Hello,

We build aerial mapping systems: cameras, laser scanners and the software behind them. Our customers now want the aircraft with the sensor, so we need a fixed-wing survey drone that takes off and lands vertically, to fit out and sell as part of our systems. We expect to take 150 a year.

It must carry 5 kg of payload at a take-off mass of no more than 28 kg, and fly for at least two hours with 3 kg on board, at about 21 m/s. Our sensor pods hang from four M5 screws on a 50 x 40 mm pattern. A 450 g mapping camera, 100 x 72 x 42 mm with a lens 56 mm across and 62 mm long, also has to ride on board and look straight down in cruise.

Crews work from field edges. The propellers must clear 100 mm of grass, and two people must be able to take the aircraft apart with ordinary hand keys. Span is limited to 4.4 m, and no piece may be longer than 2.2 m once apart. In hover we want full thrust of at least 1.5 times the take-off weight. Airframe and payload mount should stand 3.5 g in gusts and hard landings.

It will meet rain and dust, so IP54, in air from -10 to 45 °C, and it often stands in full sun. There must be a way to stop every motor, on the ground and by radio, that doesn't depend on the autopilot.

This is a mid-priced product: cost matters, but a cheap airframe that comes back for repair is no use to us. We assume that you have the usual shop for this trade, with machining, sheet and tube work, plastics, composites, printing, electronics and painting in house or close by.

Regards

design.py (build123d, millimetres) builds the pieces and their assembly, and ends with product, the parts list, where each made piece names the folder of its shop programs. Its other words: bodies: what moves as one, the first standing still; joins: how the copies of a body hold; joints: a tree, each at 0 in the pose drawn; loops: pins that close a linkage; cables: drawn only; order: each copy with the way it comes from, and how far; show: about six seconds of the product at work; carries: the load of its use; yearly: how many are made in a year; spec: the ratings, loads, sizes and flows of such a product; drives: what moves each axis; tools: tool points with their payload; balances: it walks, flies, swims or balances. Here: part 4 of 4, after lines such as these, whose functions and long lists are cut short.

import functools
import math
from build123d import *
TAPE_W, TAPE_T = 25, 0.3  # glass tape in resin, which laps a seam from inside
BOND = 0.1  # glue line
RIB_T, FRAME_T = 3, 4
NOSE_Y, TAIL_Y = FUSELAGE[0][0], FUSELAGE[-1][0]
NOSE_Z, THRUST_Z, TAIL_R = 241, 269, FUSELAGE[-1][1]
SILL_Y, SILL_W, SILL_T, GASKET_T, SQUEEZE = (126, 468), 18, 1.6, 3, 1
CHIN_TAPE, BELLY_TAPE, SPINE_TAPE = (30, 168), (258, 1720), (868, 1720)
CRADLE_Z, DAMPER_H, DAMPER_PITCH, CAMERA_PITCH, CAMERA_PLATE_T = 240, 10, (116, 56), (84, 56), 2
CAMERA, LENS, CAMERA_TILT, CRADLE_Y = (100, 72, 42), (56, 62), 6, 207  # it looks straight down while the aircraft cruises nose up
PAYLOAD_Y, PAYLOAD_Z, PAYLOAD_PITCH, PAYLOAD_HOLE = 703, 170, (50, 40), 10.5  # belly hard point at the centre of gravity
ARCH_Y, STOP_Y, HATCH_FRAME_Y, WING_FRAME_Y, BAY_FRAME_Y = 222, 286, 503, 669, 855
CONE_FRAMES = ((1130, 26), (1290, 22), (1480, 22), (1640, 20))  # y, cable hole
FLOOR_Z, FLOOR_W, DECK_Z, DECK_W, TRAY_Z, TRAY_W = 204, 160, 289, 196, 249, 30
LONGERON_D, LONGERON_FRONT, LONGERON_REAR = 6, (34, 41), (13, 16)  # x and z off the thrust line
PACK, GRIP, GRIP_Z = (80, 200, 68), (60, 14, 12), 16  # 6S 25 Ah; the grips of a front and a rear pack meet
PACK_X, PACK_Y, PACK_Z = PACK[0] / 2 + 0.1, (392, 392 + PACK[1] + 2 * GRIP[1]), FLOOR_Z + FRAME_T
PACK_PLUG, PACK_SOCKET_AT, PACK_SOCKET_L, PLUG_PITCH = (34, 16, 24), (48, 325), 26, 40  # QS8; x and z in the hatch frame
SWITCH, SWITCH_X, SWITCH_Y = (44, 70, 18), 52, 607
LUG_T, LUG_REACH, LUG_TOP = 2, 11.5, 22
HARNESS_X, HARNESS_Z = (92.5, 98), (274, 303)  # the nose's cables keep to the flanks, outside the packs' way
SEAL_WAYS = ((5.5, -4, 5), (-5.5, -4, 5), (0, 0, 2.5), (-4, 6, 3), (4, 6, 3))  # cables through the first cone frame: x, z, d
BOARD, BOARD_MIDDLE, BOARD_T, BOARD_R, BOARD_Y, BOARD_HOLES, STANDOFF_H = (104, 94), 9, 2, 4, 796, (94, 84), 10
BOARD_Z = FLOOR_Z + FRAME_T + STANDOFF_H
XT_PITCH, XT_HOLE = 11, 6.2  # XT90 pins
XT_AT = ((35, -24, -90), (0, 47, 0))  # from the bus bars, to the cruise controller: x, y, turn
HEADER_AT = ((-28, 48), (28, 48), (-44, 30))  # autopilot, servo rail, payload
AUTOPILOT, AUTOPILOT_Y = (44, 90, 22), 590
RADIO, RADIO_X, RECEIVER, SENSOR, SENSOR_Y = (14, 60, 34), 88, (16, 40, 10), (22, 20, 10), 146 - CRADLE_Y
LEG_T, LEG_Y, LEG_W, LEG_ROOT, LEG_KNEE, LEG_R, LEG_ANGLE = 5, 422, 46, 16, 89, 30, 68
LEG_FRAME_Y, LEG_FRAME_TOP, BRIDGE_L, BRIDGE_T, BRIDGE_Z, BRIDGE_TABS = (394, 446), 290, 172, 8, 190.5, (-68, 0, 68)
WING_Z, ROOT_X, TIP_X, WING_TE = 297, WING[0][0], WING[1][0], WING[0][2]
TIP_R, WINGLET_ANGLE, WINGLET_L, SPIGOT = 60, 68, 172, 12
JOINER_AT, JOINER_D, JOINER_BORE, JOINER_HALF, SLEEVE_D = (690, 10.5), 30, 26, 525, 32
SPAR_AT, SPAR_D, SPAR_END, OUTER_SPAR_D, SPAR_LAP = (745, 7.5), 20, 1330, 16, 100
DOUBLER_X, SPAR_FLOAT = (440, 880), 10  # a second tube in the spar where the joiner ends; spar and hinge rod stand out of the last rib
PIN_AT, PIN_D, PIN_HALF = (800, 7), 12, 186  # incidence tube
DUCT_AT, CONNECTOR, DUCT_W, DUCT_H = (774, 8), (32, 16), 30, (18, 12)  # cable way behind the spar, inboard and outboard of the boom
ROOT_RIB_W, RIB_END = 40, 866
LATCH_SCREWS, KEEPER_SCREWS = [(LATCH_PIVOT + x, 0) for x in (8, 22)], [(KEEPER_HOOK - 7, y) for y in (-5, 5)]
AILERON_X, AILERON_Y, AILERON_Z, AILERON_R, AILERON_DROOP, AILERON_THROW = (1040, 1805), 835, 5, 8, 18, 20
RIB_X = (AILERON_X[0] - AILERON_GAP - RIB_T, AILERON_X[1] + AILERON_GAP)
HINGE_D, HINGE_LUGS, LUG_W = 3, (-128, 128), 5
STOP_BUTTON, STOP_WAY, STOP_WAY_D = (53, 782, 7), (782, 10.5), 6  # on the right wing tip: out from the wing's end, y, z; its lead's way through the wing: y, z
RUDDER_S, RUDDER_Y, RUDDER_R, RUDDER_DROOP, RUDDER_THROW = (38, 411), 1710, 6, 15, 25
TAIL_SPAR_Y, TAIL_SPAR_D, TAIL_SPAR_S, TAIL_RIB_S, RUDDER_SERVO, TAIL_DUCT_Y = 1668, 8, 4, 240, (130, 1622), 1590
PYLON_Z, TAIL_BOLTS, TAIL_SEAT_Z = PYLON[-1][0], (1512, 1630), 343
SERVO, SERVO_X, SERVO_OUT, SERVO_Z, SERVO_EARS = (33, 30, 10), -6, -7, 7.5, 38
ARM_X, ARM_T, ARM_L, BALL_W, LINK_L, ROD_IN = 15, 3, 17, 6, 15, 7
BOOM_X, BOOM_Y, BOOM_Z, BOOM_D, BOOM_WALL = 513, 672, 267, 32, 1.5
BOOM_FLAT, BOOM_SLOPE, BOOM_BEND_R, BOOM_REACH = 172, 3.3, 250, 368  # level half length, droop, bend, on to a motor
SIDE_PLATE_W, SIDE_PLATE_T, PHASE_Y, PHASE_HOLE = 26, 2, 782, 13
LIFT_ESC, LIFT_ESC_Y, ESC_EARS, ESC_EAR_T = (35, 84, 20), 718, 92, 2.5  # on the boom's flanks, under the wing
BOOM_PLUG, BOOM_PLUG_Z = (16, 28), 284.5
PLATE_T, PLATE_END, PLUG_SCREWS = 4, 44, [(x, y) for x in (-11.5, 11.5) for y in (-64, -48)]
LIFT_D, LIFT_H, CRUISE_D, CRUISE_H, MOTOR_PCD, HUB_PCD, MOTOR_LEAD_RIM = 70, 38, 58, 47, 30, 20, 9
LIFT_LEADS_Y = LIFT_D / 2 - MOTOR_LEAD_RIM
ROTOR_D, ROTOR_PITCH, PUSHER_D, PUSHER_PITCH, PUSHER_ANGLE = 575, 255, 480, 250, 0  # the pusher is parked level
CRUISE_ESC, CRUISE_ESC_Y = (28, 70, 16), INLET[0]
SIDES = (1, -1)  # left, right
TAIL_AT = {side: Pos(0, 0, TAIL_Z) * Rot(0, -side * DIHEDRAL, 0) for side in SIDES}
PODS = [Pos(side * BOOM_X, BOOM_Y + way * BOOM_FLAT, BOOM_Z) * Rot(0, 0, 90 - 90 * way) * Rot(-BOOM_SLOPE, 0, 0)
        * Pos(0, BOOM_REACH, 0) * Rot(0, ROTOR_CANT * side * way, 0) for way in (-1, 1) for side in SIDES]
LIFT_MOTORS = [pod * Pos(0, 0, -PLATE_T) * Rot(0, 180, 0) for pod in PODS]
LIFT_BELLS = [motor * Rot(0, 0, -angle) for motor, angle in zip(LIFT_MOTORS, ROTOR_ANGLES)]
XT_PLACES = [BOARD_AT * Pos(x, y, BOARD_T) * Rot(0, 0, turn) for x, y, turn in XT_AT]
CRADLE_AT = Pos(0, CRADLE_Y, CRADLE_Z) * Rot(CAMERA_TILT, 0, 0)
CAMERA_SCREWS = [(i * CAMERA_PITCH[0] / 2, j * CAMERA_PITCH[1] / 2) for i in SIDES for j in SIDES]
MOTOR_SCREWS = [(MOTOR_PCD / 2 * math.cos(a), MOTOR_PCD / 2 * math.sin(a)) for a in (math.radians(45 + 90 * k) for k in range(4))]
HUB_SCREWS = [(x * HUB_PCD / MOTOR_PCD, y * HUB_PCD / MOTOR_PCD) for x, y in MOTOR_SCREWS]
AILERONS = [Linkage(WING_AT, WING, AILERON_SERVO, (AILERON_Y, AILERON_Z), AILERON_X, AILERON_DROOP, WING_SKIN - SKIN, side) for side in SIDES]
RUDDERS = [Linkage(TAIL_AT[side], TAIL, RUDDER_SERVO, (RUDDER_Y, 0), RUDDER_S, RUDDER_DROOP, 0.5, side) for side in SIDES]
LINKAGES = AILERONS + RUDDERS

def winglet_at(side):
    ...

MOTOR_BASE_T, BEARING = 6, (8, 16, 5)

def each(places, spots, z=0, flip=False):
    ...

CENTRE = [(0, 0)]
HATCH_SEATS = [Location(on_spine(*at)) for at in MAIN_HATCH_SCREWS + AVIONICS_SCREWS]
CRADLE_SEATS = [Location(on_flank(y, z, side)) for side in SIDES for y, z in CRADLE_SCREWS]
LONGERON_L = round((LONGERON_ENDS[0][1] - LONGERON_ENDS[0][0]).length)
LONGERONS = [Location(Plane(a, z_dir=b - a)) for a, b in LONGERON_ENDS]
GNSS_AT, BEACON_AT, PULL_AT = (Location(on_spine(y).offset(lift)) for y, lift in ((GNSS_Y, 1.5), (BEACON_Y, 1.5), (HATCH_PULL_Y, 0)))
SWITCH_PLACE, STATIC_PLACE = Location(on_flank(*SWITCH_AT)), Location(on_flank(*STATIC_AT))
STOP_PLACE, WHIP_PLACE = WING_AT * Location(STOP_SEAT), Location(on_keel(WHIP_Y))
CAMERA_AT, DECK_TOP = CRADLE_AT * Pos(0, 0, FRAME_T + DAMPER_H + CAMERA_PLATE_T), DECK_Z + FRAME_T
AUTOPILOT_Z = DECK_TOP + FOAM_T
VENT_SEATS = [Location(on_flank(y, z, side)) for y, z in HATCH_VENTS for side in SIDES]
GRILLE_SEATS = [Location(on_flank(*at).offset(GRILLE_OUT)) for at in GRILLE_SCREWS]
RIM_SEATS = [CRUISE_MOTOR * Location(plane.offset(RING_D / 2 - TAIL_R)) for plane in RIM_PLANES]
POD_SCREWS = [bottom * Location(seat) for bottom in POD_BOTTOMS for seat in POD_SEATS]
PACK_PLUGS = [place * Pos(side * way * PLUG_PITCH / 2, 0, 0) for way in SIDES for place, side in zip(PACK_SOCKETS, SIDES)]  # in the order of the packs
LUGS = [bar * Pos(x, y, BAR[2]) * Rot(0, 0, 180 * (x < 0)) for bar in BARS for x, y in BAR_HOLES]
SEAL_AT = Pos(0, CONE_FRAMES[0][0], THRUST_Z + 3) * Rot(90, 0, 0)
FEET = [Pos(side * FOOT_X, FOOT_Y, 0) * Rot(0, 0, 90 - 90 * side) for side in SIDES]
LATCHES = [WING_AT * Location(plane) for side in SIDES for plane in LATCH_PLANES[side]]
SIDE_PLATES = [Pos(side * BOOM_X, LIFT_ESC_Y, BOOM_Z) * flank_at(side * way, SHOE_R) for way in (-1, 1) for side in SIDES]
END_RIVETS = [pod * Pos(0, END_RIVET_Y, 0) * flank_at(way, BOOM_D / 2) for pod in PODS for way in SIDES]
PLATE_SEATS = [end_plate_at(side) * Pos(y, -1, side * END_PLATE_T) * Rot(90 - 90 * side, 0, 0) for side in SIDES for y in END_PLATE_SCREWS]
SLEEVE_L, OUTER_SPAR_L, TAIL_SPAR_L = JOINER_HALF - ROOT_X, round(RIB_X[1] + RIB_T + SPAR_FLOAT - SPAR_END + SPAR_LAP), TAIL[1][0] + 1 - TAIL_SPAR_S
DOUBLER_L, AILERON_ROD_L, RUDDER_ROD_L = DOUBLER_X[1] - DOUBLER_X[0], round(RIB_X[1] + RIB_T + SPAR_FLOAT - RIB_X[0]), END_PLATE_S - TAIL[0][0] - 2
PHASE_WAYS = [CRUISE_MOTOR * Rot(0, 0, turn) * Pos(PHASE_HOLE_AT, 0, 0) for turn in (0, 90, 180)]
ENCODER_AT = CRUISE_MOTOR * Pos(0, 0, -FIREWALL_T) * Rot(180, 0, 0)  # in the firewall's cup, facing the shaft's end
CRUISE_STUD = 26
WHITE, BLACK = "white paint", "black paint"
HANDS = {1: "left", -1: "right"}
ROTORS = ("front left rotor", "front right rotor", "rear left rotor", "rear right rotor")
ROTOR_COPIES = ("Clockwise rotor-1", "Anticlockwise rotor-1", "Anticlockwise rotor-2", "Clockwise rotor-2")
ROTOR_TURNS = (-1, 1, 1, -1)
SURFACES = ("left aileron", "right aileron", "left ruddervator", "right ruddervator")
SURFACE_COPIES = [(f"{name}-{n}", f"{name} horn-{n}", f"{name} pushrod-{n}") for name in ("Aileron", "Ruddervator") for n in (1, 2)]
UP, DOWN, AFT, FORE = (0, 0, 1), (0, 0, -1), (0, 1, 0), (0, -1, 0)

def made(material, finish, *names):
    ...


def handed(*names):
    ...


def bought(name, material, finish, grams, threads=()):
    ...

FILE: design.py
def carbon(d, bore, length):
    name = f"carbon fibre tube {d:g} x {bore:g} x {length:g}" if bore else f"carbon fibre rod {d:g} x {length:g}"
    return bought(name, "carbon fibre", "black plastic", round(math.pi / 4 * (d * d - bore * bore) * length * 0.00155, 1))


def glass_tape(length):
    return bought(f"woven glass tape {TAPE_W} x {TAPE_T} x {length}, laid in epoxy", "glass fibre", "#d8dcc8 plastic", round(TAPE_W * TAPE_T * length * 0.0017, 1))


def thread(d, start, end, male=False):
    return {"male": male, "d": d, "pitch": {3: 0.5, 4: 0.7, 6: 1, 8: 1.25}[d], "from": list(start), "to": list(end)}


def tapped(d, spots, start, end):
    return [thread(d, (x, y, start), (x, y, end)) for x, y in spots]


def copies(name, first, count=1):
    return [f"{name}-{n}" for n in range(first, first + count)]


def set_of(name, k, count):
    """The copies that belong to the k-th unit, from 0."""
    return copies(name, k * count + 1, count)


def xyz(vector):
    return [round(v, 4) for v in Vector(vector)]


def axis_of(place, way=UP):
    return xyz((place * Pos(*way)).position - place.position)


def put(names, way=None, travel=30):
    return {"put": [names] if isinstance(names, str) else names, **({"from": list(way), "travel": travel} if way else {})}


def put_each(name, places, travel=30, first=1, way=UP):
    return [put(copy, axis_of(place, way), travel) for copy, place in zip(copies(name, first, len(places)), places)]


def sealed(screw, washer, places, first, first_washer):
    return [*put_each(washer, places, first=first_washer), *put_each(screw, places, first=first)]


def group(name, *steps):
    return {"group": name, "steps": list(steps)}


def glued(one, *others):
    return [[one, other, "glue"] for other in others]


LIFT_MOTOR = "brushless outrunner motor 6215, 170 KV, 12S, 70 A, shaft 8"
CRUISE_UNIT = "brushless outrunner motor 5030, 200 KV, 12S, 55 A, shaft M8"
ENCODER = "magnetic shaft encoder 21 mm, potted, with magnet 6 x 2.5"
WING_SERVO = "digital wing servo 30 x 10, steel gears, 8.4 V, 1.15 N m"
LATCH = "toggle latch 50 x 18, wire bail, zinc steel, 300 N"
BALL_LINK = "ball link M3 with ball for M2"
CORE_FOAM = "two-part polyurethane pouring resin, which foams to a rigid 35 kg/m3"
MOTOR_THREADS = tapped(4, MOTOR_SCREWS, 0, MOTOR_BASE_T)

PIECES = {
    **made("ASA", WHITE, *handed("Fuselage", "Wing upper skin", "Wing lower skin", "Tail upper skin", "Tail lower skin"),
           "Main hatch", "Avionics hatch", "Pod top", "Pod bottom", "Aileron", "Ruddervator", "Tail tip"),
    **made("ASA", "white plastic", "Servo cover", "Aileron spar"),
    **made("PA12", WHITE, *handed("Root fairing", "Root rib", "Boom rib", "Wing tip", "Tail cap", "Leg collar"),
           "Winglet", "Tail centre", "Tail pylon", "Ventral fin", "Boom saddle", "Antenna seat", "Beacon seat"),
    **made("PA12", BLACK, "Inlet grille", "Outlet grille"),
    **made("PA12", "white plastic", *handed("Sill", "Hatch lug"), "Nose lug", "Bay lug front", "Bay lug rear", "Camera cradle",
           "Camera port", "Foot", "Hinge lug", "Aileron horn", "Ruddervator horn", "Servo frame",
           "Front sill", "Rear sill", "Bay sill", "Payload seat", "Grille bracket", "Inner pod post", "Outer pod post", "Plug seat", "Tail nose", "Bus carrier"),
    **made("plywood", "birch", "Arch frame", "Stop frame", "Hatch frame", "Wing frame", "Bay frame", *(f"Cone frame {c}" for c in "ABCD"),
           "Rear leg frame", "Battery floor", "Avionics deck", "Controller tray", "Rib D", "Rib G", "Tail rib", "Ruddervator spar"),
    **made("foam", "black foam", "Top presser", "Side presser", "Autopilot pad"),
    **made("aluminium 6061-T6", WHITE, *handed("Boom"), "Nose tip"),
    **made("aluminium 7075-T6", WHITE, *handed("Leg")),
    **made("aluminium 6061-T6", "aluminium", "Boom end", "Boom shoe", "Side plate", "Front wing bush", "Rear wing bush", "Motor plate",
           "Firewall", "Tail ring", "Leg bridge", "Front leg frame", "Camera plate"),
    **made("copper", "tin", "Bus bar"),
    **made("aluminium 6061-T6", "black anodised", "Rotor clamp"),
    **made("FR4", "green", "Power board"),
    "Longeron": carbon(LONGERON_D, 4, LONGERON_L),
    "Centre sleeve": carbon(SLEEVE_D, JOINER_D + BOND, 2 * ROOT_X),
    "Wing sleeve": carbon(SLEEVE_D, JOINER_D + BOND, SLEEVE_L),
    "Wing joiner": carbon(JOINER_D, JOINER_BORE, 2 * JOINER_HALF),
    "Incidence tube": carbon(PIN_D, 9, 2 * PIN_HALF),
    "Inner spar": carbon(SPAR_D, OUTER_SPAR_D + BOND, SPAR_END - ROOT_X),
    "Outer spar": carbon(OUTER_SPAR_D, 13, OUTER_SPAR_L),
    "Spar doubler": carbon(OUTER_SPAR_D, 13, DOUBLER_L),
    "Tail spar": carbon(TAIL_SPAR_D, 6, TAIL_SPAR_L),
    "Aileron hinge rod": carbon(HINGE_D, 0, AILERON_ROD_L),
    "Ruddervator hinge rod": carbon(HINGE_D, 0, RUDDER_ROD_L),
    **{name: bought(CORE_FOAM, "expanded polyurethane resin", "#e8dcb0 plastic", grams) for part, grams in (("Inner core", 185), ("Outer core", 95)) for name in handed(part)},
    **{name: glass_tape(TIP_X - SPIGOT - ROOT_X - ROOT_RIB_W) for name in handed("Wing tape")},
    **{f"{name} tape": glass_tape(end - start) for name, (start, end) in (("Chin", CHIN_TAPE), ("Belly", BELLY_TAPE), ("Spine", SPINE_TAPE))},
    "Lift motor base": bought(LIFT_MOTOR, "aluminium 7075", "black anodised", 55, MOTOR_THREADS),
    "Lift motor windings": bought(LIFT_MOTOR, "copper on silicon steel", "copper", 185),
    "Lift motor bearing": bought(LIFT_MOTOR, "bearing steel", "steel", 4),
    "Lift motor bell": bought(LIFT_MOTOR, "aluminium and steel", "black anodised", 130, tapped(3, HUB_SCREWS, LIFT_H, LIFT_H - 6)),
    "Cruise motor base": bought(CRUISE_UNIT, "aluminium 7075", "black anodised", 50, MOTOR_THREADS),
    "Cruise motor windings": bought(CRUISE_UNIT, "copper on silicon steel", "copper", 260),
    "Cruise motor bearing": bought(CRUISE_UNIT, "bearing steel", "steel", 4),
    "Cruise motor bell": bought(CRUISE_UNIT, "aluminium and steel", "black anodised", 160, [thread(8, (0, 0, CRUISE_H + CRUISE_STUD), (0, 0, CRUISE_H + 10), True)]),
    "Clockwise rotor": bought(f"carbon propeller {ROTOR_D} x {ROTOR_PITCH}, clockwise", "carbon fibre", "black plastic", 58),
    "Anticlockwise rotor": bought(f"carbon propeller {ROTOR_D} x {ROTOR_PITCH}, anticlockwise", "carbon fibre", "black plastic", 58),
    "Pusher propeller": bought(f"carbon propeller {PUSHER_D} x {PUSHER_PITCH}", "carbon fibre", "black plastic", 52),
    "Lift controller": bought("brushless speed controller 12S 80 A, potted, with fins, IP55", "aluminium", "grey anodised", 95),
    "Cruise controller": bought("brushless speed controller 12S 80 A with encoder input, position hold and heat sink, IP55", "aluminium", "black anodised", 85),
    "Shaft encoder": bought(ENCODER, "PA6", "black plastic", 3),
    "Encoder magnet": bought(ENCODER, "neodymium magnet", "steel", 0.5),
    "Servo": bought(WING_SERVO, "aluminium", "red anodised", 25),
    "Servo arm": bought(WING_SERVO, "aluminium", "black anodised", 3),
    "Link ball": bought(BALL_LINK, "brass", "brass", 0.5),
    "Link socket": bought(BALL_LINK, "PA6", "black plastic", 0.4, [thread(3, (LINK_L, 0, 0), (LINK_L - ROD_IN - 2, 0, 0))]),
    "Aileron pushrod": {"bought": f"ROD M3x{AILERONS[0].rod_length}", "finish": "stainless steel"},
    "Ruddervator pushrod": {"bought": f"ROD M3x{RUDDERS[0].rod_length}", "finish": "stainless steel"},
    "Battery": bought("lithium battery pack 6S 22.2 V 25 Ah 10 C with protection, thermistor and grip", "lithium cells", "dark grey plastic", 2350),
    "Hatch gasket": bought(f"self-adhesive soft foam tape 7 x {GASKET_T} x 1100", "foam", "black foam", 2),
    "Bay gasket": bought(f"self-adhesive soft foam tape 8 x {GASKET_T} x 950", "foam", "black foam", 1.5),
    "Vent plug": bought("push-in membrane vent plug for a 3 mm hole", "TPE", "black plastic", 0.1),
    "Pack plug": bought("QS8 anti-spark plug 180 A", "PA6", "black plastic", 22),
    "Pack socket": bought("series adapter with two QS8 sockets 180 A", "PA6", "black plastic", 42),
    "Battery switch": bought("solid-state battery switch 60 V 200 A with precharge, 200 A fuse and current output", "aluminium", "black anodised", 90),
    "Stop button": bought("latching stop button 16 mm, normally closed, IP65", "aluminium", "red anodised", 14),
    "Stop receiver": bought("radio receiver 2.4 GHz with a latching switch output, 5 V", "ABS", "black plastic", 12),
    "Cable lug": bought("upright tube lug M5 for 8 AWG, 180 A", "copper", "tin", 7),
    "Cable seal": bought("sealing grommet for a 26 mm hole, five cables", "rubber", "black rubber", 4),
    "Boom grommet": bought("flanged cable bush for a 13 mm hole, bore 11", "rubber", "black rubber", 0.5),
    "Motor grommet": bought("flanged cable bush for a 13 mm hole in 4 mm plate, bore 11", "rubber", "black rubber", 0.4),
    "Shoe rivet": {**bought("blind rivet 4 x 12, dome, aluminium, grip 6.5 to 8.5", "aluminium AlMg3.5", "aluminium", 0.9), "set": True},
    "End rivet": {**bought("blind rivet 4 x 8, dome, aluminium, grip 3 to 5", "aluminium AlMg3.5", "aluminium", 0.7), "set": True},
    "Grommet": bought("flanged cable bush for an 11 mm hole, bore 7", "rubber", "black rubber", 0.4),
    "Strap": bought("hook-and-loop battery strap 20 x 650 with buckle", "fabric", "black fabric", 12),
    "Autopilot": bought("autopilot with three inertial units and barometer, 5 V 3 W", "aluminium", "orange anodised", 75),
    "Data radio": bought("data radio 900 MHz 1 W with SMA socket, 5 V", "aluminium", "black anodised", 45),
    "Radio antenna": bought("quarter-wave whip antenna 900 MHz with bulkhead SMA and lead", "TPE", "black plastic", 14),
    "Airspeed sensor": bought("digital airspeed sensor with compass, 5 V", "ABS", "black plastic", 10),
    "Pitot probe": bought("pitot-static tube 6 x 140", "aluminium", "grey anodised", 9),
    "Static port": bought("static pressure port 5 mm", "aluminium", "black anodised", 1),
    "GNSS antenna": bought("GNSS receiver with antenna, 5 V", "ABS", "black plastic", 35),
    "Beacon": bought("LED strobe 5 V 1 W", "PC", "#c8cce0 plastic", 4),
    "Arming switch": bought("sealed push button 10 mm with lamp, 5 V", "aluminium", "black anodised", 5),
    "Hatch pull": bought("knob 11 mm with stem", "ABS", "black plastic", 0.5),
    "Camera": bought("mapping camera 61 MP with 35 mm lens, 12 V 8 W", "magnesium", "black paint", 450, tapped(4, CAMERA_SCREWS, 0, 8)),
    "Camera window": bought("optical window 66 x 2", "glass", "clear", 17),
    "Damper": bought("rubber buffer mount 10 x 10 M4, two studs 10 mm", "rubber and steel", "black rubber", 4,
                     [thread(4, (0, 0, -10), (0, 0, 0), True), thread(4, (0, 0, DAMPER_H + 10), (0, 0, DAMPER_H), True)]),
    "Standoff": bought("brass hexagon pillar M3 x 10, tapped through", "brass", "brass", 1.6, tapped(3, CENTRE, 0, STANDOFF_H)),
    "Power socket": bought("XT90 board connector 90 A", "PA6", "yellow plastic", 7),
    "Power plug": bought("XT90 cable plug 90 A", "PA6", "yellow plastic", 8),
    "Supply header": bought("keyed header with plug, 4 pins, 5 A", "PA6", "white plastic", 1),
    "Servo header": bought("keyed header with plug, 6 pins, 3 A a pin", "PA6", "white plastic", 1.5),
    "Payload header": bought("keyed header with plug, 2 pins, 3 A a pin", "PA6", "white plastic", 0.5),
    "Root socket": bought("blind-mate socket 2 x 150 A and 8 signals", "PA6", "black plastic", 24),
    "Root plug": bought("blind-mate plug 2 x 150 A and 8 signals", "PA6", "black plastic", 22),
    "Boom socket": bought("angled blind-mate socket 2 x 150 A and 4 signals, sealed", "PA6", "black plastic", 20),
    "Boom connector": bought("angled blind-mate plug 2 x 150 A and 4 signals, sealed", "PA6", "black plastic", 20),
    "Tail socket": bought("blind-mate socket 6 pins, 5 A", "PA6", "black plastic", 2),
    "Tail plug": bought("blind-mate plug 6 pins, 5 A", "PA6", "black plastic", 2),
    **{name: bought(LATCH, "zinc steel", "blackened steel", grams) for name, grams in (("Latch base", 3.6), ("Latch lever", 4.9), ("Latch bail", 1.8))},
    "Latch keeper": bought("catch plate for toggle latch 50, 18 wide, zinc steel, 400 N", "zinc steel", "blackened steel", 2),
    # Machine screws and plain nuts go in with thread locker; hatch screws and the bolts of booms and tail have a nylon patch
    "Insert": {"bought": "INSERT M5x10"},
    "Hatch screw": {"bought": "ISO7380 M5x10", "finish": "blackened steel"},
    "Bay screw": {"bought": "ISO7380 M5x10", "finish": "stainless steel"},
    "Leg screw": {"bought": "ISO7380 M4x16"},
    "Lug screw": {"bought": "ISO7380 M5x8"},
    "Bus nut": {"bought": "CLINCH M5"},
    "Controller screw": {"bought": "ISO7380 M3x6", "finish": "stainless steel"},
    "Controller nut": {"bought": "CLINCH M3"},
    "Camera screw": {"bought": "ISO7380 M4x8"},
    "Tail cone screw": {"bought": "ISO7380 M3x5", "finish": "stainless steel"},
    "Board screw": {"bought": "ISO7380 M3x5"},
    "Standoff screw": {"bought": "ISO7380 M3x8"},
    **{name: {"bought": "ISO10511 M4"} for name in ("Damper nut", "Camera nut")},
    "Hatch sealing washer": {"bought": "NYLON M5"},
    "Cradle sealing washer": {"bought": "NYLON M3"},
    "Tail washer": {"bought": "ISO7089 M5", "finish": "blackened steel"},
    "Tail tip screw": {"bought": "TAPPING 2.9x13", "finish": "blackened steel"},
    "Pod screw": {"bought": "TAPPING 2.9x9.5", "finish": "stainless steel"},
    "Propeller washer": {"bought": "ISO7089 M8"},
    "Propeller nut": {"bought": "ISO10511 M8"},
    "Tail bolt": {"bought": "ISO4762 M5x30", "finish": "blackened steel"},
    "Front boom bolt": {"bought": "ISO4762 M6x45", "finish": "blackened steel"},
    "Rear boom bolt": {"bought": "ISO4762 M6x30", "finish": "blackened steel"},
    "Boom washer": {"bought": "ISO7089 M6", "finish": "blackened steel"},
    "Plate screw": {"bought": "ISO4762 M4x12"},
    "Rotor screw": {"bought": "ISO4762 M3x16", "finish": "blackened steel"},
    "Link screw": {"bought": "ISO4762 M2x12"},
    "Pushrod nut": {"bought": "ISO4032 M3"},
    "Link nut": {"bought": "ISO4032 M2"},
    **{name: {"bought": "ISO4762 M4x10"} for name in ("Motor screw", "Firewall screw")},
    **{name: {"bought": "TAPPING 2.9x9.5", "finish": "blackened steel"} for name in ("Cradle screw", "Grille screw", "Keeper screw", "Latch screw")},
    **{name: {"bought": "TAPPING 2.2x6.5", "finish": "stainless steel"} for name in ("Servo screw", "Cover screw")},
}

BODIES, JOINTS, LOOPS, DRIVES = {"airframe": []}, [], [], []
for k, name in enumerate(ROTORS):
    BODIES[name] = [f"Lift motor bell-{k + 1}", ROTOR_COPIES[k], f"Rotor clamp-{k + 1}", *set_of("Rotor screw", k, 4)]
    JOINTS.append({"name": name, "type": "hinge", "on": "airframe", "moves": name, "at": xyz(LIFT_MOTORS[k].position), "axis": axis_of(PODS[k])})
    DRIVES.append({"joint": name, "by": [f"Lift motor base-{k + 1}", f"Lift motor bell-{k + 1}"], "rated": 2.2, "peak": 3.9, "speed": 39000, "brake": False})
BODIES["pusher"] = ["Cruise motor bell-1", "Encoder magnet-1", "Pusher propeller-1", "Propeller washer-1", "Propeller nut-1"]
JOINTS.append({"name": "pusher", "type": "hinge", "on": "airframe", "moves": "pusher", "at": [0, TAIL_Y, THRUST_Z], "axis": list(AFT)})  # its drag tightens its nut
DRIVES.append({"joint": "pusher", "by": ["Cruise motor base-1", "Cruise motor bell-1"], "rated": 1.5, "peak": 2.5, "speed": 42000, "brake": False})
for k, (name, linkage) in enumerate(zip(SURFACES, LINKAGES)):
    (surface, lever, rod), axis = SURFACE_COPIES[k], axis_of(linkage.hinge, (1, 0, 0))
    at_arm, at_horn = ([f"{piece}-{2 * k + n}" for piece in ("Link ball", "Link screw", "Link nut")] for n in (1, 2))
    BODIES.update({name: [surface, lever, *at_horn], f"{name} servo": [f"Servo arm-{k + 1}", *at_arm], f"{name} pushrod": [rod, *set_of("Link socket", k, 2), *set_of("Pushrod nut", k, 2)]})
    droop, throw = (AILERON_DROOP, AILERON_THROW) if linkage in AILERONS else (RUDDER_DROOP, RUDDER_THROW)
    JOINTS += [
        {"name": name, "type": "hinge", "on": "airframe", "moves": name, "at": xyz(linkage.horn.position), "axis": axis, "range": [droop - throw, droop + throw]},
        {"name": f"{name} servo", "type": "hinge", "on": "airframe", "moves": f"{name} servo", "at": xyz(linkage.arm.position), "axis": axis},
        {"name": f"{name} pushrod", "type": "hinge", "on": f"{name} servo", "moves": f"{name} pushrod", "at": xyz(linkage.balls[0].position), "axis": axis},
    ]
    LOOPS.append({"between": [f"{name} pushrod", name], "at": xyz(linkage.balls[1].position), "axis": axis})
    DRIVES.append({"joint": name, "by": [f"Servo-{k + 1}", f"Servo arm-{k + 1}"], "rated": 0.6, "peak": 1.15, "speed": 400, "brake": False})

FRAMES = ["Arch frame-1", "Stop frame-1", "Hatch frame-1", "Wing frame-1", "Bay frame-1", *(f"Cone frame {c}-1" for c in "ABCD")]
LEG_FRAMES = ["Front leg frame-1", "Rear leg frame-1"]
HEADERS = ["Supply header-1", "Servo header-1", "Payload header-1"]
INSERT_HOSTS = ("Nose lug-1", "Hatch lug left-1", "Hatch lug right-1", "Bay lug front-1", "Bay lug rear-1", *2 * ["Tail pylon-1"], *4 * ["Payload seat-1"])
JOINS = [
    *glued("Fuselage left-1", "Fuselage right-1", "Grille bracket-1", "Outlet grille-1", "Arming switch-1", "Static port-1"),
    *glued("Wing tip right-1", "Stop button-1"), *glued("Bus carrier-1", "Battery floor-1", *copies("Bus bar", 1, 2)),
    *(join for frame in LEG_FRAMES for join in glued(frame, "Leg bridge-1", "Battery floor-1")),
    *glued("Wing frame-1", "Payload seat-1", "Bay sill-1"), *glued("Bay sill-1", "Bay gasket-1"), *glued("Hatch gasket-1", "Front sill-1", "Rear sill-1"),
    *glued("Battery floor-1", "Stop frame-1", "Hatch frame-1", "Wing frame-1", "Bay frame-1"),
    *glued("Avionics deck-1", "Hatch frame-1", "Wing frame-1", "Autopilot pad-1", "Data radio-1", "Stop receiver-1", *copies("Battery switch", 1, 2), *copies("Top presser", 1, 2)),
    *glued("Controller tray-1", "Cone frame A-1", "Cone frame B-1", "Cruise controller-1"),
    *glued("Hatch frame-1", "Rear sill-1", "Hatch lug left-1", "Hatch lug right-1", "Bay lug front-1", *copies("Pack socket", 1, 2)),
    *glued("Arch frame-1", "Nose lug-1"), *glued("Bay frame-1", "Bay lug rear-1", "Bay sill-1"), *glued("Autopilot pad-1", "Autopilot-1"),
    *glued("Ventral fin-1", "Cone frame D-1"), *glued("Firewall-1", "Shaft encoder-1"), *glued("Cruise motor bell-1", "Encoder magnet-1"),
    *glued("Nose tip-1", "Pitot probe-1"), *glued("Main hatch-1", "Hatch pull-1"), *glued("Camera port-1", "Camera window-1"),
    *glued("Camera cradle-1", "Airspeed sensor-1"), *glued("Antenna seat-1", "GNSS antenna-1"), *glued("Beacon seat-1", "Beacon-1"),
    *glued("Tail pylon-1", "Tail socket-1"), *glued("Tail centre-1", "Tail plug-1"),
    *(join for copy in copies("Longeron", 1, 4) for join in glued(copy, *FRAMES[4:])),
    *([f"Insert-{n}", host, "press"] for n, host in enumerate(INSERT_HOSTS, 1)),  # knurled and melted in
    *(["Power board-1", copy, "solder"] for copy in copies("Power socket", 1, 2) + HEADERS),
    *([f"Power plug-{n}", f"Power socket-{n}", "press"] for n in (1, 2)),  # their sprung pins grip
    *([f"Pack plug-{k + 1}", f"Pack socket-{k % 2 + 1}", "press"] for k in range(4)),
    *([f"Bus nut-{k + 1}", f"Bus bar-{k // 5 + 1}", "press"] for k in range(10)),
    *([f"Controller nut-{k + 1}", f"Side plate-{k // 2 + 1}", "press"] for k in range(8)),
    *([f"Boom grommet-{n}", f"Side plate-{n}", "press"] for n in range(1, 5)), ["Cable seal-1", "Cone frame A-1", "press"],
    *([copy, "Main hatch-1", "press"] for copy in copies("Vent plug", 1, 4)),
    *([copy, "Firewall-1", "press"] for copy in copies("Grommet", 1, 3)),
    *([strap, held, "tie"] for strap in copies("Strap", 1, 2) for held in ("Battery-1", "Battery-2", "Battery floor-1")),  # drawn tight through a buckle and closed by hook and loop
]
for n, hand in enumerate(HANDS.values(), 1):
    ribs = [f"Root rib {hand}-1", f"Boom rib {hand}-1", f"Rib D-{n}", f"Rib G-{n}"]
    under_skins = [*ribs, f"Aileron spar-{n}", *(f"{part} {hand}-1" for part in ("Wing tip", "Wing tape", "Inner core", "Outer core"))]
    shoes = [f"Boom shoe-{n}", f"Boom shoe-{n + 2}"]
    JOINS += [
        *glued(f"Fuselage {hand}-1", *FRAMES, *LEG_FRAMES, "Centre sleeve-1", f"Sill {hand}-1", "Front sill-1", "Rear sill-1", "Bay sill-1", f"Root fairing {hand}-1", "Nose tip-1",
               "Camera port-1", "Payload seat-1", "Ventral fin-1", "Tail pylon-1", "Antenna seat-1", "Beacon seat-1", "Radio antenna-1", "Tail ring-1",
               "Chin tape-1", "Belly tape-1", "Spine tape-1", f"Leg collar {hand}-1", f"Side presser-{n}"),
        # Sleeves, tubes and blind-mate connectors are bonded while they are mated, which takes up the sintered pieces' tolerance
        *glued(f"Root fairing {hand}-1", "Centre sleeve-1", "Incidence tube-1", f"Root socket-{n}"), *glued(f"Leg {hand}-1", f"Foot-{n}"), *glued(f"Sill {hand}-1", "Hatch gasket-1", "Arch frame-1", "Front sill-1", "Rear sill-1"),
        # Outboard of the boom the spar is waxed and slides in core and ribs, so that wing and aileron grow alike when they are warm
        *glued(f"Inner spar-{n}", *ribs[:2], f"Spar doubler-{n}", f"Outer spar-{n}"), *glued(f"Wing sleeve-{n}", *ribs[:2]),
        *glued(f"Aileron spar-{n}", *ribs[2:], *set_of("Hinge lug", n - 1, 2)), *glued(f"Aileron hinge rod-{n}", ribs[2]),
        *glued(ribs[0], f"Root plug-{n}"), *glued(ribs[1], f"Boom socket-{n}", f"Front wing bush-{n}", f"Rear wing bush-{n}"), *glued(f"Wing tip {hand}-1", f"Winglet-{n}"),
        *glued(f"Wing upper skin {hand}-1", *under_skins, f"Wing lower skin {hand}-1"), *glued(f"Wing lower skin {hand}-1", *under_skins, f"Servo frame-{n}"),
        *glued(f"Tail nose-{n}", f"Tail upper skin {hand}-1", f"Tail lower skin {hand}-1"),
        *glued(f"Tail spar-{n}", "Tail centre-1", f"Tail rib-{n}", f"Tail cap {hand}-1"), *glued(f"Ruddervator hinge rod-{n}", "Tail centre-1", f"Tail cap {hand}-1"),
        *glued(f"Ruddervator spar-{n}", "Tail centre-1", f"Tail rib-{n}", f"Tail cap {hand}-1"),
        *glued(f"Tail upper skin {hand}-1", "Tail centre-1", f"Tail rib-{n}", f"Ruddervator spar-{n}", f"Tail cap {hand}-1", f"Tail lower skin {hand}-1"),
        *glued(f"Tail lower skin {hand}-1", "Tail centre-1", f"Tail rib-{n}", f"Ruddervator spar-{n}", f"Tail cap {hand}-1", f"Servo frame-{n + 2}"),
        *glued(f"Aileron-{n}", f"Aileron horn-{n}"), *glued(f"Ruddervator-{n}", f"Ruddervator horn-{n}"), *glued(f"Plug seat-{n}", f"Boom connector-{n}"),
        *glued(f"Boom {hand}-1", f"Boom saddle-{n}", f"Plug seat-{n}", *shoes, *(f"{piece}-{m}" for piece in ("Boom end", "Pod top") for m in (n, n + 2))),
        *(join for m in (n, n + 2) for join in glued(f"Side plate-{m}", *shoes)),
    ]
for n in range(1, 5):
    JOINS += [*glued(f"Motor plate-{n}", f"Inner pod post-{n}", f"Outer pod post-{n}"), [f"Motor grommet-{n}", f"Motor plate-{n}", "press"]]


def linkage_steps(k):
    """Servo, cover, horn and pushrod of a control surface."""
    linkage, (_, lever, rod) = LINKAGES[k], SURFACE_COPIES[k]
    under, out, along = axis_of(linkage.bay, DOWN), xyz(linkage.axis), axis_of(linkage.links[0], (1, 0, 0))
    back = axis_of(linkage.links[1], (1, 0, 0))
    ends = [[f"Link socket-{2 * k + n}", f"Link ball-{2 * k + n}"] for n in (1, 2)]
    return [
        put([f"Servo-{k + 1}", f"Servo arm-{k + 1}"], under, 40), put(set_of("Servo screw", k, 2), under),
        put(f"Servo cover-{k + 1}", under), put(set_of("Cover screw", k, 4), under), put(lever, axis_of(linkage.surface, DOWN)),
        group(f"pushrod {k + 1}", put(rod), put(f"Pushrod nut-{2 * k + 1}", back), put(f"Pushrod nut-{2 * k + 2}", along), put(ends[0], back), put(ends[1], along)), put(f"@pushrod {k + 1}", out, 10),
        put(set_of("Link screw", k, 2), out, 15), put(set_of("Link nut", k, 2), [-v for v in out], 5),
    ]


def wing_steps(n, side):
    hand, out, inward = HANDS[side], (side, 0, 0), (-side, 0, 0)
    return [
        put(f"Inner spar-{n}"), put(f"Spar doubler-{n}", inward, DOUBLER_X[1] - ROOT_X + 10), put(f"Root rib {hand}-1", inward, 50),
        put(f"Boom rib {hand}-1", out, SPAR_END - BOOM_X + 30), put(f"Boom socket-{n}", out, 40), put([f"Front wing bush-{n}", f"Rear wing bush-{n}"], DOWN, 50),
        put(f"Wing sleeve-{n}", inward, SLEEVE_L + 10), put(f"Root plug-{n}", inward), put(f"Rib D-{n}", out, SPAR_END - RIB_X[0] + 10),
        put(f"Outer spar-{n}", out, SPAR_LAP + 10), put(f"Rib G-{n}", out),
        put(f"Aileron spar-{n}", AFT, 60), put(set_of("Hinge lug", n - 1, 2), AFT),
        put(f"Aileron-{n}", AFT, 80), put(f"Aileron hinge rod-{n}", out, AILERON_ROD_L + 10), put(f"Wing tip {hand}-1", out), put(f"Wing tape {hand}-1", FORE),
        group(f"{hand} wing underside", put(f"Wing lower skin {hand}-1"), put(f"Servo frame-{n}", UP)), put(f"@{hand} wing underside", DOWN, 50),
        put(f"Wing upper skin {hand}-1", UP, 60), {"put": [f"Inner core {hand}-1", f"Outer core {hand}-1"], "in_place": "poured"},
        put(f"Winglet-{n}", axis_of(winglet_at(side), (1, 0, 0))), *linkage_steps(n - 1),
        *([put("Stop button-1", axis_of(STOP_PLACE))] if side < 0 else []),
    ]


def drive_steps(k):
    n, over, under = k + 1, axis_of(PODS[k]), axis_of(PODS[k], DOWN)
    return [
        put(f"Motor plate-{n}"), put(f"Motor grommet-{n}", over), put([f"Lift motor base-{n}", f"Lift motor windings-{n}", f"Lift motor bell-{n}", *set_of("Lift motor bearing", k, 2)], under),
        put(set_of("Motor screw", k, 4), over), put([f"Inner pod post-{n}", f"Outer pod post-{n}"], under),
    ]


def boom_steps(n, side):
    steps = [put(f"Boom {HANDS[side]}-1"), put([f"Boom shoe-{n}", f"Boom shoe-{n + 2}", f"Boom saddle-{n}", f"Plug seat-{n}"], UP), put(f"Boom connector-{n}", UP)]
    for k in (n - 1, n + 1):
        under, out = axis_of(PODS[k], DOWN), axis_of(SIDE_PLATES[k])
        steps += [group(f"side plate {k + 1}", put(f"Side plate-{k + 1}"), put(set_of("Controller nut", k, 2), axis_of(SIDE_PLATES[k], DOWN))), put(f"@side plate {k + 1}", out),
                  put([*set_of("Shoe rivet", k, 2), f"Boom grommet-{k + 1}"], out), put(f"Lift controller-{k + 1}", out), put(set_of("Controller screw", k, 2), out),
                  put(f"Boom end-{k + 1}", axis_of(PODS[k], AFT), 50), *put_each("End rivet", END_RIVETS[2 * k:2 * k + 2], first=2 * k + 1), put(f"Pod top-{k + 1}", axis_of(PODS[k]), 40),
                  group(f"lift drive {k + 1}", *drive_steps(k)), put(f"@lift drive {k + 1}", under, 50), put(set_of("Plate screw", k, 4), under),
                  put(f"Pod bottom-{k + 1}", under, 60), *put_each("Pod screw", POD_SCREWS[2 * k:2 * k + 2], first=2 * k + 1)]
    return steps


def tail_steps(n, side):
    hand, frame = HANDS[side], TAIL_AT[side]
    out, over, under = axis_of(frame, (side, 0, 0)), axis_of(frame), axis_of(frame, DOWN)
    return [
        put(f"Tail spar-{n}", out, 40), put(f"Tail rib-{n}", out, 200), put(f"Tail cap {hand}-1", out), put(f"Ruddervator spar-{n}", AFT, 70), put(f"Tail nose-{n}", FORE),
        group(f"{hand} tail underside", put(f"Tail lower skin {hand}-1"), put(f"Servo frame-{n + 2}", over)), put(f"@{hand} tail underside", under, 35),
        put(f"Tail upper skin {hand}-1", over), put(f"Ruddervator-{n}", AFT, 70), put(f"Ruddervator hinge rod-{n}", out, RUDDER_ROD_L + 10),
        put(f"Tail tip-{n}", axis_of(PLATE_SEATS[2 * n - 1])), put(set_of("Tail tip screw", n - 1, 2), axis_of(PLATE_SEATS[2 * n - 1])), *linkage_steps(n + 1),
    ]


LEFT = (1, 0, 0)
PACK_WAYS = [[[0, 0, 44], [0, -40, 0], [0, 0, 180]], [[0, PACK_Y[0] - PACK_Y[1], 0], [0, 0, 44], [0, -26, 0], [0, 0, 180]]]  # front and rear
ORDER = [
    put("Fuselage right-1"), put(["Chin tape-1", "Side presser-2"], LEFT), put("Sill right-1", LEFT, 120), put("Front sill-1", LEFT, 90), put("Camera port-1", LEFT, 60), put("Camera window-1", UP, 15),
    group("arch", put("Arch frame-1"), put("Nose lug-1", FORE), put("Insert-1", axis_of(HATCH_SEATS[0]))), put("@arch", LEFT, 120),
    group("cradle", put("Camera cradle-1"), put([*copies("Damper", 1, 4), "Airspeed sensor-1"], axis_of(CRADLE_AT)), put(copies("Damper nut", 1, 4), axis_of(CRADLE_AT, DOWN))),
    put("@cradle", LEFT, 120), *sealed("Cradle screw", "Cradle sealing washer", CRADLE_SEATS[2:], 3, 3),
    group("undercarriage", put("Leg bridge-1"), put(LEG_FRAMES[0], FORE), put(LEG_FRAMES[1], AFT)),
    group("hard point", put("Payload seat-1"), put(copies("Insert", 8, 4), DOWN)),
    group("power", put("Power board-1"), put(copies("Power socket", 1, 2) + HEADERS, UP)),
    *(group(f"bar {k + 1}", put(f"Bus bar-{k + 1}"), put(set_of("Bus nut", k, 5), DOWN)) for k in range(2)),
    group("bus", put("Bus carrier-1"), put("@bar 1", UP), put("@bar 2", UP), put(copies("Cable lug", 1, 10), UP), put(copies("Lug screw", 1, 10), UP)),
    group("chassis", put("Battery floor-1"), put("Hatch frame-1", AFT, 370), put("Avionics deck-1", AFT, 10), put(copies("Top presser", 1, 2), DOWN),
          put("Wing frame-1", AFT, 200), put("@bus", UP, 170), put(copies("Pack socket", 1, 2), FORE),
          put("Stop frame-1", FORE), put("Bay frame-1", AFT), put(copies("Standoff", 1, 4), UP), put(copies("Standoff screw", 1, 4), DOWN),
          put("@power", UP, 170), put(copies("Board screw", 1, 4), UP), put(copies("Power plug", 1, 2), UP),
          put("Autopilot pad-1", UP), put("Autopilot-1", UP), put(["Data radio-1", "Stop receiver-1", *copies("Battery switch", 1, 2)], UP),
          put("Rear sill-1", FORE, 50), put(["Hatch lug left-1", "Hatch lug right-1", "Bay lug rear-1"], FORE), put("Bay lug front-1", AFT), *put_each("Insert", HATCH_SEATS[1:], first=2),
          put("Bay sill-1", UP, 50), put("@undercarriage", DOWN, 110), put("@hard point", DOWN)),
    group("cruise bay", put("Controller tray-1"), put("Cone frame A-1", FORE), put("Cable seal-1", FORE), put("Cone frame B-1", AFT)),
    group("skeleton", put("Belly tape-1"), put("@chassis", UP), put("@cruise bay", UP), put(["Cone frame C-1", "Cone frame D-1"], UP),
          *put_each("Longeron", LONGERONS, 800, way=UP), put("Spine tape-1", UP)),
    put("@skeleton", LEFT, 130),

    group("left half", put("Fuselage left-1"), put(["Sill left-1", "Grille bracket-1", "Side presser-1"], (-1, 0, 0), 120), put("Outlet grille-1", LEFT),
          put("Arming switch-1", axis_of(SWITCH_PLACE)), put("Static port-1", axis_of(STATIC_PLACE))),
    put("@left half", LEFT, 130), *sealed("Cradle screw", "Cradle sealing washer", CRADLE_SEATS[:2], 1, 1), put("Nose tip-1", FORE), put("Pitot probe-1", FORE, 50),
    {"put": ["Cruise controller-1"], "path": [[0, 0, 11], [80, 0, 0]]}, put("Inlet grille-1", LEFT), *put_each("Grille screw", GRILLE_SEATS),
    put("Tail ring-1", AFT, 50), put("Radio antenna-1", axis_of(WHIP_PLACE)),
    group("cruise drive", put("Firewall-1"), put(copies("Grommet", 1, 3), FORE),
          put(["Cruise motor base-1", "Cruise motor windings-1", "Cruise motor bell-1", *copies("Cruise motor bearing", 1, 2)], AFT),
          put(copies("Firewall screw", 1, 4), FORE), put("Encoder magnet-1", FORE), put("Shaft encoder-1", FORE)), put("@cruise drive", AFT), *put_each("Tail cone screw", RIM_SEATS),
    put("Ventral fin-1", DOWN), put("Tail pylon-1", UP), put(["Insert-6", "Insert-7", "Tail socket-1"], UP),
    put(["Antenna seat-1", "Beacon seat-1"], UP), put("GNSS antenna-1", axis_of(GNSS_AT)), put("Beacon-1", axis_of(BEACON_AT)),
    *(step for n, side in enumerate(SIDES, 1) for step in (
        put(f"Root fairing {HANDS[side]}-1", (side, 0, 0), 50), put(f"Root socket-{n}", (side, 0, 0)),
        put(f"Leg collar {HANDS[side]}-1", (side, 0, 0)), put(f"Leg {HANDS[side]}-1", (side, 0, 0), 100),
        put(set_of("Leg screw", n - 1, 4), UP), put(f"Foot-{n}", axis_of(FEET[n - 1] * Rot(0, LEG_ANGLE, 0), LEFT)))),
    put("Centre sleeve-1", LEFT, 2 * ROOT_X + 10), put("Incidence tube-1", LEFT, ROOT_X + PIN_HALF + 10),
    *put_each("Latch keeper", LATCHES), *put_each("Keeper screw", each(LATCHES, KEEPER_SCREWS)), put("Wing joiner-1", LEFT, ROOT_X + JOINER_HALF + 10),
    *(step for n, side in enumerate(SIDES, 1) for step in (
        group(f"{HANDS[side]} wing", *wing_steps(n, side)), put(f"@{HANDS[side]} wing", (side, 0, 0), SLEEVE_L + 10),
        group(f"{HANDS[side]} boom", *boom_steps(n, side)), put(f"@{HANDS[side]} boom", DOWN, 50))),
    put(copies("Boom washer", 1, 4), UP), put(copies("Front boom bolt", 1, 2) + copies("Rear boom bolt", 1, 2), UP, 60),
    *(step for n, place in enumerate(LATCHES, 1) for step in (
        {"put": [f"Latch {part}-{n}" for part in ("base", "lever", "bail")], "path": [axis_of(place, (-3.4, 0, 0)), axis_of(place, (0, 0, 20))]},
        {**put(set_of("Latch screw", n - 1, 2), axis_of(place), 12), "aside": {f"Latch {part}-{n}": axis_of(place, (-45, 0, 30)) for part in ("lever", "bail")}})),
    group("tail", put("Tail centre-1"), put("Tail plug-1", DOWN), *tail_steps(1, 1), *tail_steps(2, -1)), put("@tail", UP),
    put(copies("Tail washer", 1, 2), UP), put(copies("Tail bolt", 1, 2), UP, 40),
    group("camera", put("Camera-1"), put("Camera plate-1", axis_of(CAMERA_AT, DOWN), 70), put(copies("Camera screw", 1, 4), axis_of(CAMERA_AT, DOWN))),
    {"put": ["@camera"], "path": [axis_of(CAMERA_AT, (0, 0, 20)), [0, 66, 0], [0, 0, 200]]}, put(copies("Camera nut", 1, 4), axis_of(CAMERA_AT), 12),
    *({"put": [f"Battery-{n}"], "path": PACK_WAYS[n > 2]} for n in (3, 4, 1, 2)), {"put": copies("Strap", 1, 2), "in_place": "tied"},
    {"put": copies("Pack plug", 1, 4), "path": [[0, -45, 0], [0, 0, 120]]},
    put("Bay gasket-1", UP, 50), put("Avionics hatch-1", UP, 50), *sealed("Bay screw", "Hatch sealing washer", HATCH_SEATS[3:], 1, 4),
    put("Hatch gasket-1", UP, 130), group("lid", put("Main hatch-1"), put("Hatch pull-1", axis_of(PULL_AT)), *put_each("Vent plug", VENT_SEATS)),
    put("@lid", UP, 130), *sealed("Hatch screw", "Hatch sealing washer", HATCH_SEATS[:3], 1, 1),
    *(put(names, axis_of(bell)) for k, bell in enumerate(LIFT_BELLS) for names in (ROTOR_COPIES[k], f"Rotor clamp-{k + 1}", set_of("Rotor screw", k, 4))),
    put("Pusher propeller-1", AFT, 40), put("Propeller washer-1", AFT), put("Propeller nut-1", AFT),
]


def lead(d, colour, *corners):
    """A cable on the airframe along straight runs, rounded at each corner."""
    points = [Vector(corner) for corner in corners]
    ways = [(b - a).normalized() for a, b in zip(points, points[1:])]
    through = [(points[0], ways[0])]
    for k in range(1, len(ways)):
        room = min((points[k] - points[k - 1]).length * (0.95 if k == 1 else 0.49), (points[k + 1] - points[k]).length * (0.95 if k == len(ways) - 1 else 0.49))
        reach = min(max(4 * d * math.tan(math.radians(ways[k - 1].get_angle(ways[k])) / 2), 2 * d), room)
        through += [(points[k] - ways[k - 1] * reach, ways[k - 1]), (points[k] + ways[k] * reach, ways[k])]
    through.append((points[-1], ways[-1]))
    return {"d": d, "finish": f"{colour} rubber", "through": [["airframe", xyz(point), xyz(way)] for point, way in through]}


def servo_lead(*corners):
    """Ground, supply and signal, side by side."""
    return [lead(1.3, colour, *(Vector(corner) + Vector(0, 1.4 * lane, 0) for corner in corners)) for lane, colour in enumerate(("brown", "red", "orange"), -1)]


def spot(place, x, y, z):
    return (place * Pos(x, y, z)).position


AWG8, AWG10, AWG12 = 6.5, 5, 4.4  # silicone wire, over its insulation


def side_cables(n, side):
    """The pack string, wing, boom and tail panel of one side."""
    duct_y, duct_z, root, boom = DUCT_AT[0], WING_Z + DUCT_AT[1], side * ROOT_X, side * BOOM_X
    plug_y, plug_z, pack_top = HATCH_FRAME_Y - PACK_PLUG[2], PACK_SOCKET_AT[1], PACK_Z + PACK[2]
    front, rear = PACK_Y[0] + PACK[1] / 2, PACK_Y[1] - PACK[1] / 2
    switch_in, switch_out, switch_z = SWITCH_Y - SWITCH[1] / 2, SWITCH_Y + SWITCH[1] / 2, DECK_TOP + SWITCH[2] / 2
    out = [
        lead(3.5, "grey", *pilot_out(side * 18), (side * 22, duct_y, 332), (side * 58, duct_y, 332), (side * 84, duct_y, duct_z + 5), (root - side * 20, duct_y, duct_z + 5)),
        lead(3, "grey", (root + side * 16, duct_y, duct_z - 4), (boom - side * 10, duct_y, duct_z - 4)),
        lead(2.5, "grey", (side * (SWITCH_X - SWITCH[0] / 2), SWITCH_Y, switch_z), (side * AUTOPILOT[0] / 2, SWITCH_Y, switch_z)),  # the string's current
    ]
    for pole, (colour, way) in enumerate((("red", -1), ("black", 1))):
        for k, outlet in ((n - 1, [(front + 5, pack_top - 1), (front - 8, pack_top + 6)]), (n + 1, [(rear - 7, pack_top - 3), (front + 4, pack_top + 5)])):
            x, pin = side * (PACK_X + 7 * way), PACK_PLUGS[k].position.X + side * 8 * way
            out.append(lead(AWG8, colour, *((x, y, z) for y, z in outlet), (pin, plug_y - 38, pack_top + 6), (pin, plug_y - 38, plug_z), (pin, plug_y, plug_z)))
        x, back = side * (SWITCH_X + 8 * way), HATCH_FRAME_Y + PACK_SOCKET_L
        string, feed = (spot(LUGS[5 * pole + 2 + side * k], LUG_REACH, 0, LUG_TOP) for k in (1, 2))
        out += [
            lead(AWG8, colour, (x, back, plug_z), (x, back + 10, plug_z), (x, switch_in - 10, switch_z), (x, switch_in, switch_z)),
            lead(AWG8, colour, (x, switch_out, switch_z), (x, switch_out + 10, switch_z), (x - side * 8, WING_FRAME_Y + 10, 331), (string.X, string.Y, 331), string),
            lead(AWG8, colour, feed, (feed.X, feed.Y, 266), (feed.X, duct_y + 6 * way, duct_z), (root - side * 20, duct_y + 6 * way, duct_z)),
            lead(AWG8, colour, (root + side * 16, duct_y + 6 * way, duct_z - 1), (boom - side * 10, duct_y + 6 * way, duct_z - 1)),
        ]
    servo = LINKAGES[n - 1].servo
    out += servo_lead((root + side * 16, duct_y, duct_z + 4), (side * 400, duct_y, duct_z + 5), (boom - side * 40, duct_y, duct_z + 7.5), (boom + side * 40, duct_y, duct_z + 7.5),
                      (side * 640, duct_y + 4, duct_z), (side * (RIB_X[0] + 50), duct_y + 4, duct_z), spot(servo, -36, 6, 0), spot(servo, -SERVO[0] / 2, 6, 0))
    servo, frame = LINKAGES[n + 1].servo, TAIL_AT[side]
    out += servo_lead((-side * 1.5, TAIL_DUCT_Y + side * 2.4, PYLON_Z + 8), spot(frame, -side * 1, TAIL_DUCT_Y + side * 2.4, 2.4), spot(frame, side * 48, TAIL_DUCT_Y, 2),
                      spot(servo, -34, 0, 0), spot(servo, -SERVO[0] / 2, 0, 0))
    for k, way in ((n - 1, -1), (n + 1, 1)):
        pod, flank_x, esc_end = PODS[k], lambda x: boom + side * way * x, LIFT_ESC_Y + LIFT_ESC[1] / 2
        for d, colour, x, y in ((AWG12, "red", 30, 4), (AWG12, "black", 36, 10), (2, "grey", 26, -4)):
            out.append(lead(d, colour, (flank_x(BOOM_PLUG[0] / 2), duct_y + y, BOOM_PLUG_Z + 2.8), (flank_x(x), duct_y + y, BOOM_Z + 16), (flank_x(x), esc_end, BOOM_Z + 13)))
        for colour, (wide, high), (x, z), (hole_x, along) in zip(("yellow", "blue", "black"), ((1.3, 2.2), (1.3, -2.2), (-2.5, 0)),
                                                                 ((2.6, 2.2), (-2.6, 2.2), (0, 5.7)), ((2.2, -1.3), (-2.2, -1.3), (0, 2.5))):
            lane, level = flank_x(2 + way * wide), BOOM_Z + high
            out.append(lead(AWG12, colour, (flank_x(36 + wide), esc_end, level), (flank_x(36 + wide), PHASE_Y + wide, level), (lane, PHASE_Y + wide, level),
                            (lane, BOOM_Y + way * BOOM_FLAT, level), spot(pod, x, -170, z), spot(pod, x, -34, z), spot(pod, x, -8, z + 10),
                            spot(pod, hole_x, LIFT_LEADS_Y + along, z + 10), spot(pod, hole_x, LIFT_LEADS_Y + along, -PLATE_T - MOTOR_BASE_T - 3)))
    return out


def pilot_out(x):
    """From the autopilot's rear sockets up through the wing frame and over the joiner."""
    rear = AUTOPILOT_Y + AUTOPILOT[1] / 2
    return [(x, rear, AUTOPILOT_Z + 9), (x, rear + 10, AUTOPILOT_Z + 9), (x, rear + 36, 332)]


def along_flank(side, lane):
    """Aft through arch, leg frames and hatch frame, onto the deck."""
    (arch, wide), (low, high) = (side * x for x in HARNESS_X), (z + lane for z in HARNESS_Z)
    return [(arch, ARCH_Y - 22, low), (arch, ARCH_Y + 18, low), (wide, LEG_FRAME_Y[0] - 14, low), (wide, LEG_FRAME_Y[1] + 14, low),
            (wide, HATCH_FRAME_Y - 10, high), (wide, HATCH_FRAME_Y + 20, high)]


def through_seal(k):
    x, z, _ = SEAL_WAYS[k]
    return [spot(SEAL_AT, x, z, 20), spot(SEAL_AT, x, z, -14)]


def fuselage_cables():
    plug_y, plug_z, header_z, axis = BOARD_Y + XT_AT[1][1], BOARD_Z + BOARD_T + 26, BOARD_Z + BOARD_T + 8, THRUST_Z + 3
    esc_front, esc_rear, esc_z = CRUISE_ESC_Y - CRUISE_ESC[1] / 2, CRUISE_ESC_Y + CRUISE_ESC[1] / 2, TRAY_Z + FRAME_T + 7
    sensor, aft = CRADLE_AT * Pos(0, SENSOR_Y, FRAME_T + SENSOR[2] / 2), lambda x, z: [*pilot_out(x), (x, 870, 330), (x / 2, 1040, z)]
    pilot_front, switch_top, camera_y = AUTOPILOT_Y - AUTOPILOT[1] / 2, DECK_TOP + SWITCH[2], ARCH_Y - 22
    stop = lambda x, z: (-x, STOP_WAY[0], WING_Z + z)  # along the right wing
    out = []
    for pole, (colour, way) in enumerate((("red", 1), ("black", -1))):
        lug, pin, x = spot(LUGS[5 * pole + 2], LUG_REACH, 0, LUG_TOP), spot(XT_PLACES[0], way * XT_PITCH / 2, 0, 26), way * XT_PITCH / 2
        out += [lead(AWG10, colour, lug, (lug.X, lug.Y, plug_z + 22), (pin.X, pin.Y, plug_z + 22), pin),
                lead(AWG10, colour, (x, plug_y, plug_z), (x, plug_y, axis - 4), *through_seal(pole), (x, esc_front - 14, esc_z), (x, esc_front, esc_z))]
    for colour, x, hole in zip(("yellow", "blue", "black"), (4.5, 0, -4.5), PHASE_WAYS):
        out.append(lead(AWG12, colour, (x, esc_rear, esc_z), (x, esc_rear + 10, esc_z), (x, esc_rear + 30, axis - 2), (x, CONE_FRAMES[-1][0] + 20, axis - 2),
                        spot(hole, 0, 0, -30), spot(hole, 0, 0, MOTOR_BASE_T + 3)))
    out += [
        lead(2.5, "grey", *aft(-12, axis), *through_seal(2), (0, esc_front - 14, esc_z), (0, esc_front, esc_z)),
        lead(2.5, "grey", spot(ENCODER_AT, 0, 0, 3), spot(ENCODER_AT, 0, 0, 16), (6.5, CONE_FRAMES[-1][0] + 24, axis + 4.5), (6.5, esc_rear + 28, axis + 4.5),
             (7, esc_rear + 8, esc_z + 6), (7, esc_rear, esc_z + 6)),  # the pusher's encoder
        lead(3, "orange", *aft(-7, axis + 6), *through_seal(3), (0, CONE_FRAMES[1][0] - 20, axis + 6), (0, TAIL_DUCT_Y, axis + 6), (0, TAIL_DUCT_Y, PYLON_Z - 8)),
        lead(3, "grey", *aft(-2, axis + 12), *through_seal(4), spot(GNSS_AT, 0, 0, -54), spot(GNSS_AT, 0, 0, -7)),
        lead(2.5, "grey", *pilot_out(3), (3, 870, 330), spot(BEACON_AT, 0, 0, -28), spot(BEACON_AT, 0, 0, -7)),
        lead(2.5, "grey", *pilot_out(8), (8, 870, 330), (14, 1000, 290), spot(SWITCH_PLACE, 0, 0, -42), spot(SWITCH_PLACE, 0, 0, -16)),
        lead(3, "grey", (RADIO[0] / 2 - RADIO_X, AUTOPILOT_Y, switch_top + 8), (-19, AUTOPILOT_Y, switch_top + 8)),
        lead(2.8, "brown", (-RADIO_X, AUTOPILOT_Y + RADIO[1] / 2, 320), (-RADIO_X, 640, 320), (-72, 668, 333), (-68, 815, 333), (-58, 840, THRUST_Z), (-58, 872, THRUST_Z),
             spot(WHIP_PLACE, 0, 0, -40), spot(WHIP_PLACE, 0, 0, -9)),  # coaxial
        *(lead(3, "white", (x, 34, NOSE_Z), (x, 60, NOSE_Z), spot(sensor, 2 * x, -40, 0), spot(sensor, 2 * x, -SENSOR[1] / 2, 0)) for x in (-1.6, 1.6)),  # pitot and static hoses
        lead(2.5, "grey", spot(sensor, SENSOR[0] / 2, 0, 0), spot(sensor, 36, 0, 3), (70, 165, 272), *along_flank(1, -2), (15, HATCH_FRAME_Y + 24, 301), (15, pilot_front, 301)),
        lead(3, "grey", (CAMERA[0] / 2, camera_y, HARNESS_Z[0] + 2), *along_flank(1, 2), (8, HATCH_FRAME_Y + 20, 305), (8, pilot_front, 305)),  # trigger
        # The stop loop: button, right switch, left switch, receiver
        lead(2.5, "yellow", spot(STOP_PLACE, 0, 0, -22), spot(STOP_PLACE, 0, 0, -35), stop(RIB_X[1] + 8, STOP_WAY[1]), stop(640, STOP_WAY[1]),
             stop(BOOM_X + 40, 15.4), stop(BOOM_X - 40, 15.4), stop(400, 13), stop(ROOT_X + 16, 13)),
        lead(2.5, "yellow", stop(ROOT_X - 20, 13), stop(70, 15), (-70, 760, 312), (-62, 712, 329), (-62, 672, 329), (-64, 634, 322), (-64, 634, switch_top)),
        lead(2.5, "yellow", *((x, SWITCH_Y + 14, z) for x, z in ((-SWITCH_X, switch_top), (-SWITCH_X, 332), (SWITCH_X, 332), (SWITCH_X, switch_top)))),
        lead(2.5, "yellow", (SWITCH_X + SWITCH[0] / 2, AUTOPILOT_Y, DECK_TOP + 5), (RADIO_X - RECEIVER[0] / 2, AUTOPILOT_Y, DECK_TOP + 5)),
    ]
    for (x, y), end in zip(HEADER_AT[:2], (-13, 13)):
        out.append(lead(3.5, "red", (x, BOARD_Y + y, header_z), (x, BOARD_Y + y, 338), (end, 720, 338), *pilot_out(end)[::-1]))
    x, y = HEADER_AT[2]
    out.append(lead(3.5, "red", (x, BOARD_Y + y, header_z), (x, BOARD_Y + y, 340), (-64, 700, 340), (-66, 665, 336), (-77, 635, 314), (-77, 570, 314), (-80, 545, 305),
                    *along_flank(-1, 2)[::-1], (-CAMERA[0] / 2, camera_y, HARNESS_Z[0] + 2)))
    return out


def spin(turns):
    return {name: way * 360 * turns for name, way in zip(ROTORS, ROTOR_TURNS)}


def steer(roll, left, right):
    return dict(zip(SURFACES, (AILERON_DROOP + roll, AILERON_DROOP - roll, RUDDER_DROOP + left, RUDDER_DROOP + right)))


product = {
    "name": "VTOL fixed-wing survey drone",
    "yearly": 150,
    "pieces": PIECES,
    "bodies": BODIES,
    "joins": JOINS,
    "joints": JOINTS,
    "loops": LOOPS,
    "drives": DRIVES,
    # At 28 kg each rotor lifts 69 N at 4850 rpm and 1.9 N m; 44.4 V turns it to 6400 rpm, 124 N and 3.4 N m: 1.8 times the weight in all.
    # The centre of gravity lies at a quarter of the mean chord, 13 behind the rotors' centre; the tail trims at 21 m/s with half of its throw.
    # The nose takes a camera of up to 1 kg; more there would put the centre of gravity too far forward, so the rated 5 kg hang under the belly
    "tools": [{"on": "Payload seat-1", "at": [0, PAYLOAD_Y, PAYLOAD_Z], "payload_kg": 5}],
    "carries": [{"on": ["Payload seat-1"], "newtons": 175}, {"on": ["Camera cradle-1"], "newtons": 50}],  # the seat's load at 3.5 g
    "balances": True,  # it flies; parked, it stands on two feet and the fin
    # Rails: two strings of two 6S packs give 44.4 V: 95 A in hover, and 335 A with all five motors at their peak. Each string, 168 A at most,
    # goes by 8 AWG through 180 A plugs and its own 200 A battery switch, which also fuses, precharges and measures it, to the copper bus bars.
    # From these, 140 A at most goes by 8 AWG through each 150 A root and boom connector, and 70 A by 12 AWG to each 80 A lift controller;
    # 55 A goes by 10 AWG and 90 A plugs through the power board to the cruise controller.
    # Three 12 AWG phase leads join each controller to its motor. Only the pusher's motor has an encoder, by which its controller holds it level.
    # The board's fused converters give 5 V 3 A to the autopilot, 7.4 V 5 A to the autopilot's servo rail and 12 V 2 A to the camera.
    # The autopilot's outputs reach the controllers and the camera's trigger (grey) and the four servos (ground, supply and signal);
    # radio, GNSS, airspeed sensor with compass, strobe and arming switch hang on its 5 V ports. The static port vents the bay for its barometer.
    # The stop button and the stop receiver lie in series in the enable loop of both battery switches (yellow), on the switches' own 5 V:
    # either one cuts the supply of all drives without the autopilot. The arming switch only frees the throttle signal.
    "cables": [*side_cables(1, 1), *side_cables(2, -1), *fuselage_cables()],
    "order": ORDER,
    "show": [
        {"move": steer(AILERON_THROW, RUDDER_THROW, RUDDER_THROW), "seconds": 0.7},  # the check before take-off
        {"move": steer(-AILERON_THROW, -RUDDER_THROW, -RUDDER_THROW), "seconds": 0.8},
        {"move": {**steer(0, 0, 0), **spin(4)}, "seconds": 1.5, "steady": True},  # hover
        {"move": {**spin(8), "pusher": 1440}, "seconds": 1.5, "steady": True},  # transition
        {"move": {**steer(12, 18, -18), "pusher": 2520}, "seconds": 1, "steady": True},  # cruise, turning onto the next survey line
        {"move": {**steer(0, 0, 0), "pusher": 3600}, "seconds": 1, "steady": True},
    ],
    # 28 kg at take-off less 5 kg of payload, plus the camera. The dry bays are closed by gaskets, leg collars and the cable seal;
    # the tail behind that seal is ventilated and drained, and like the booms it holds only sealed units
    "spec": {"size": [3950, None, None], "grams": 23450, "volts": 44.4, "ip": 54},
}
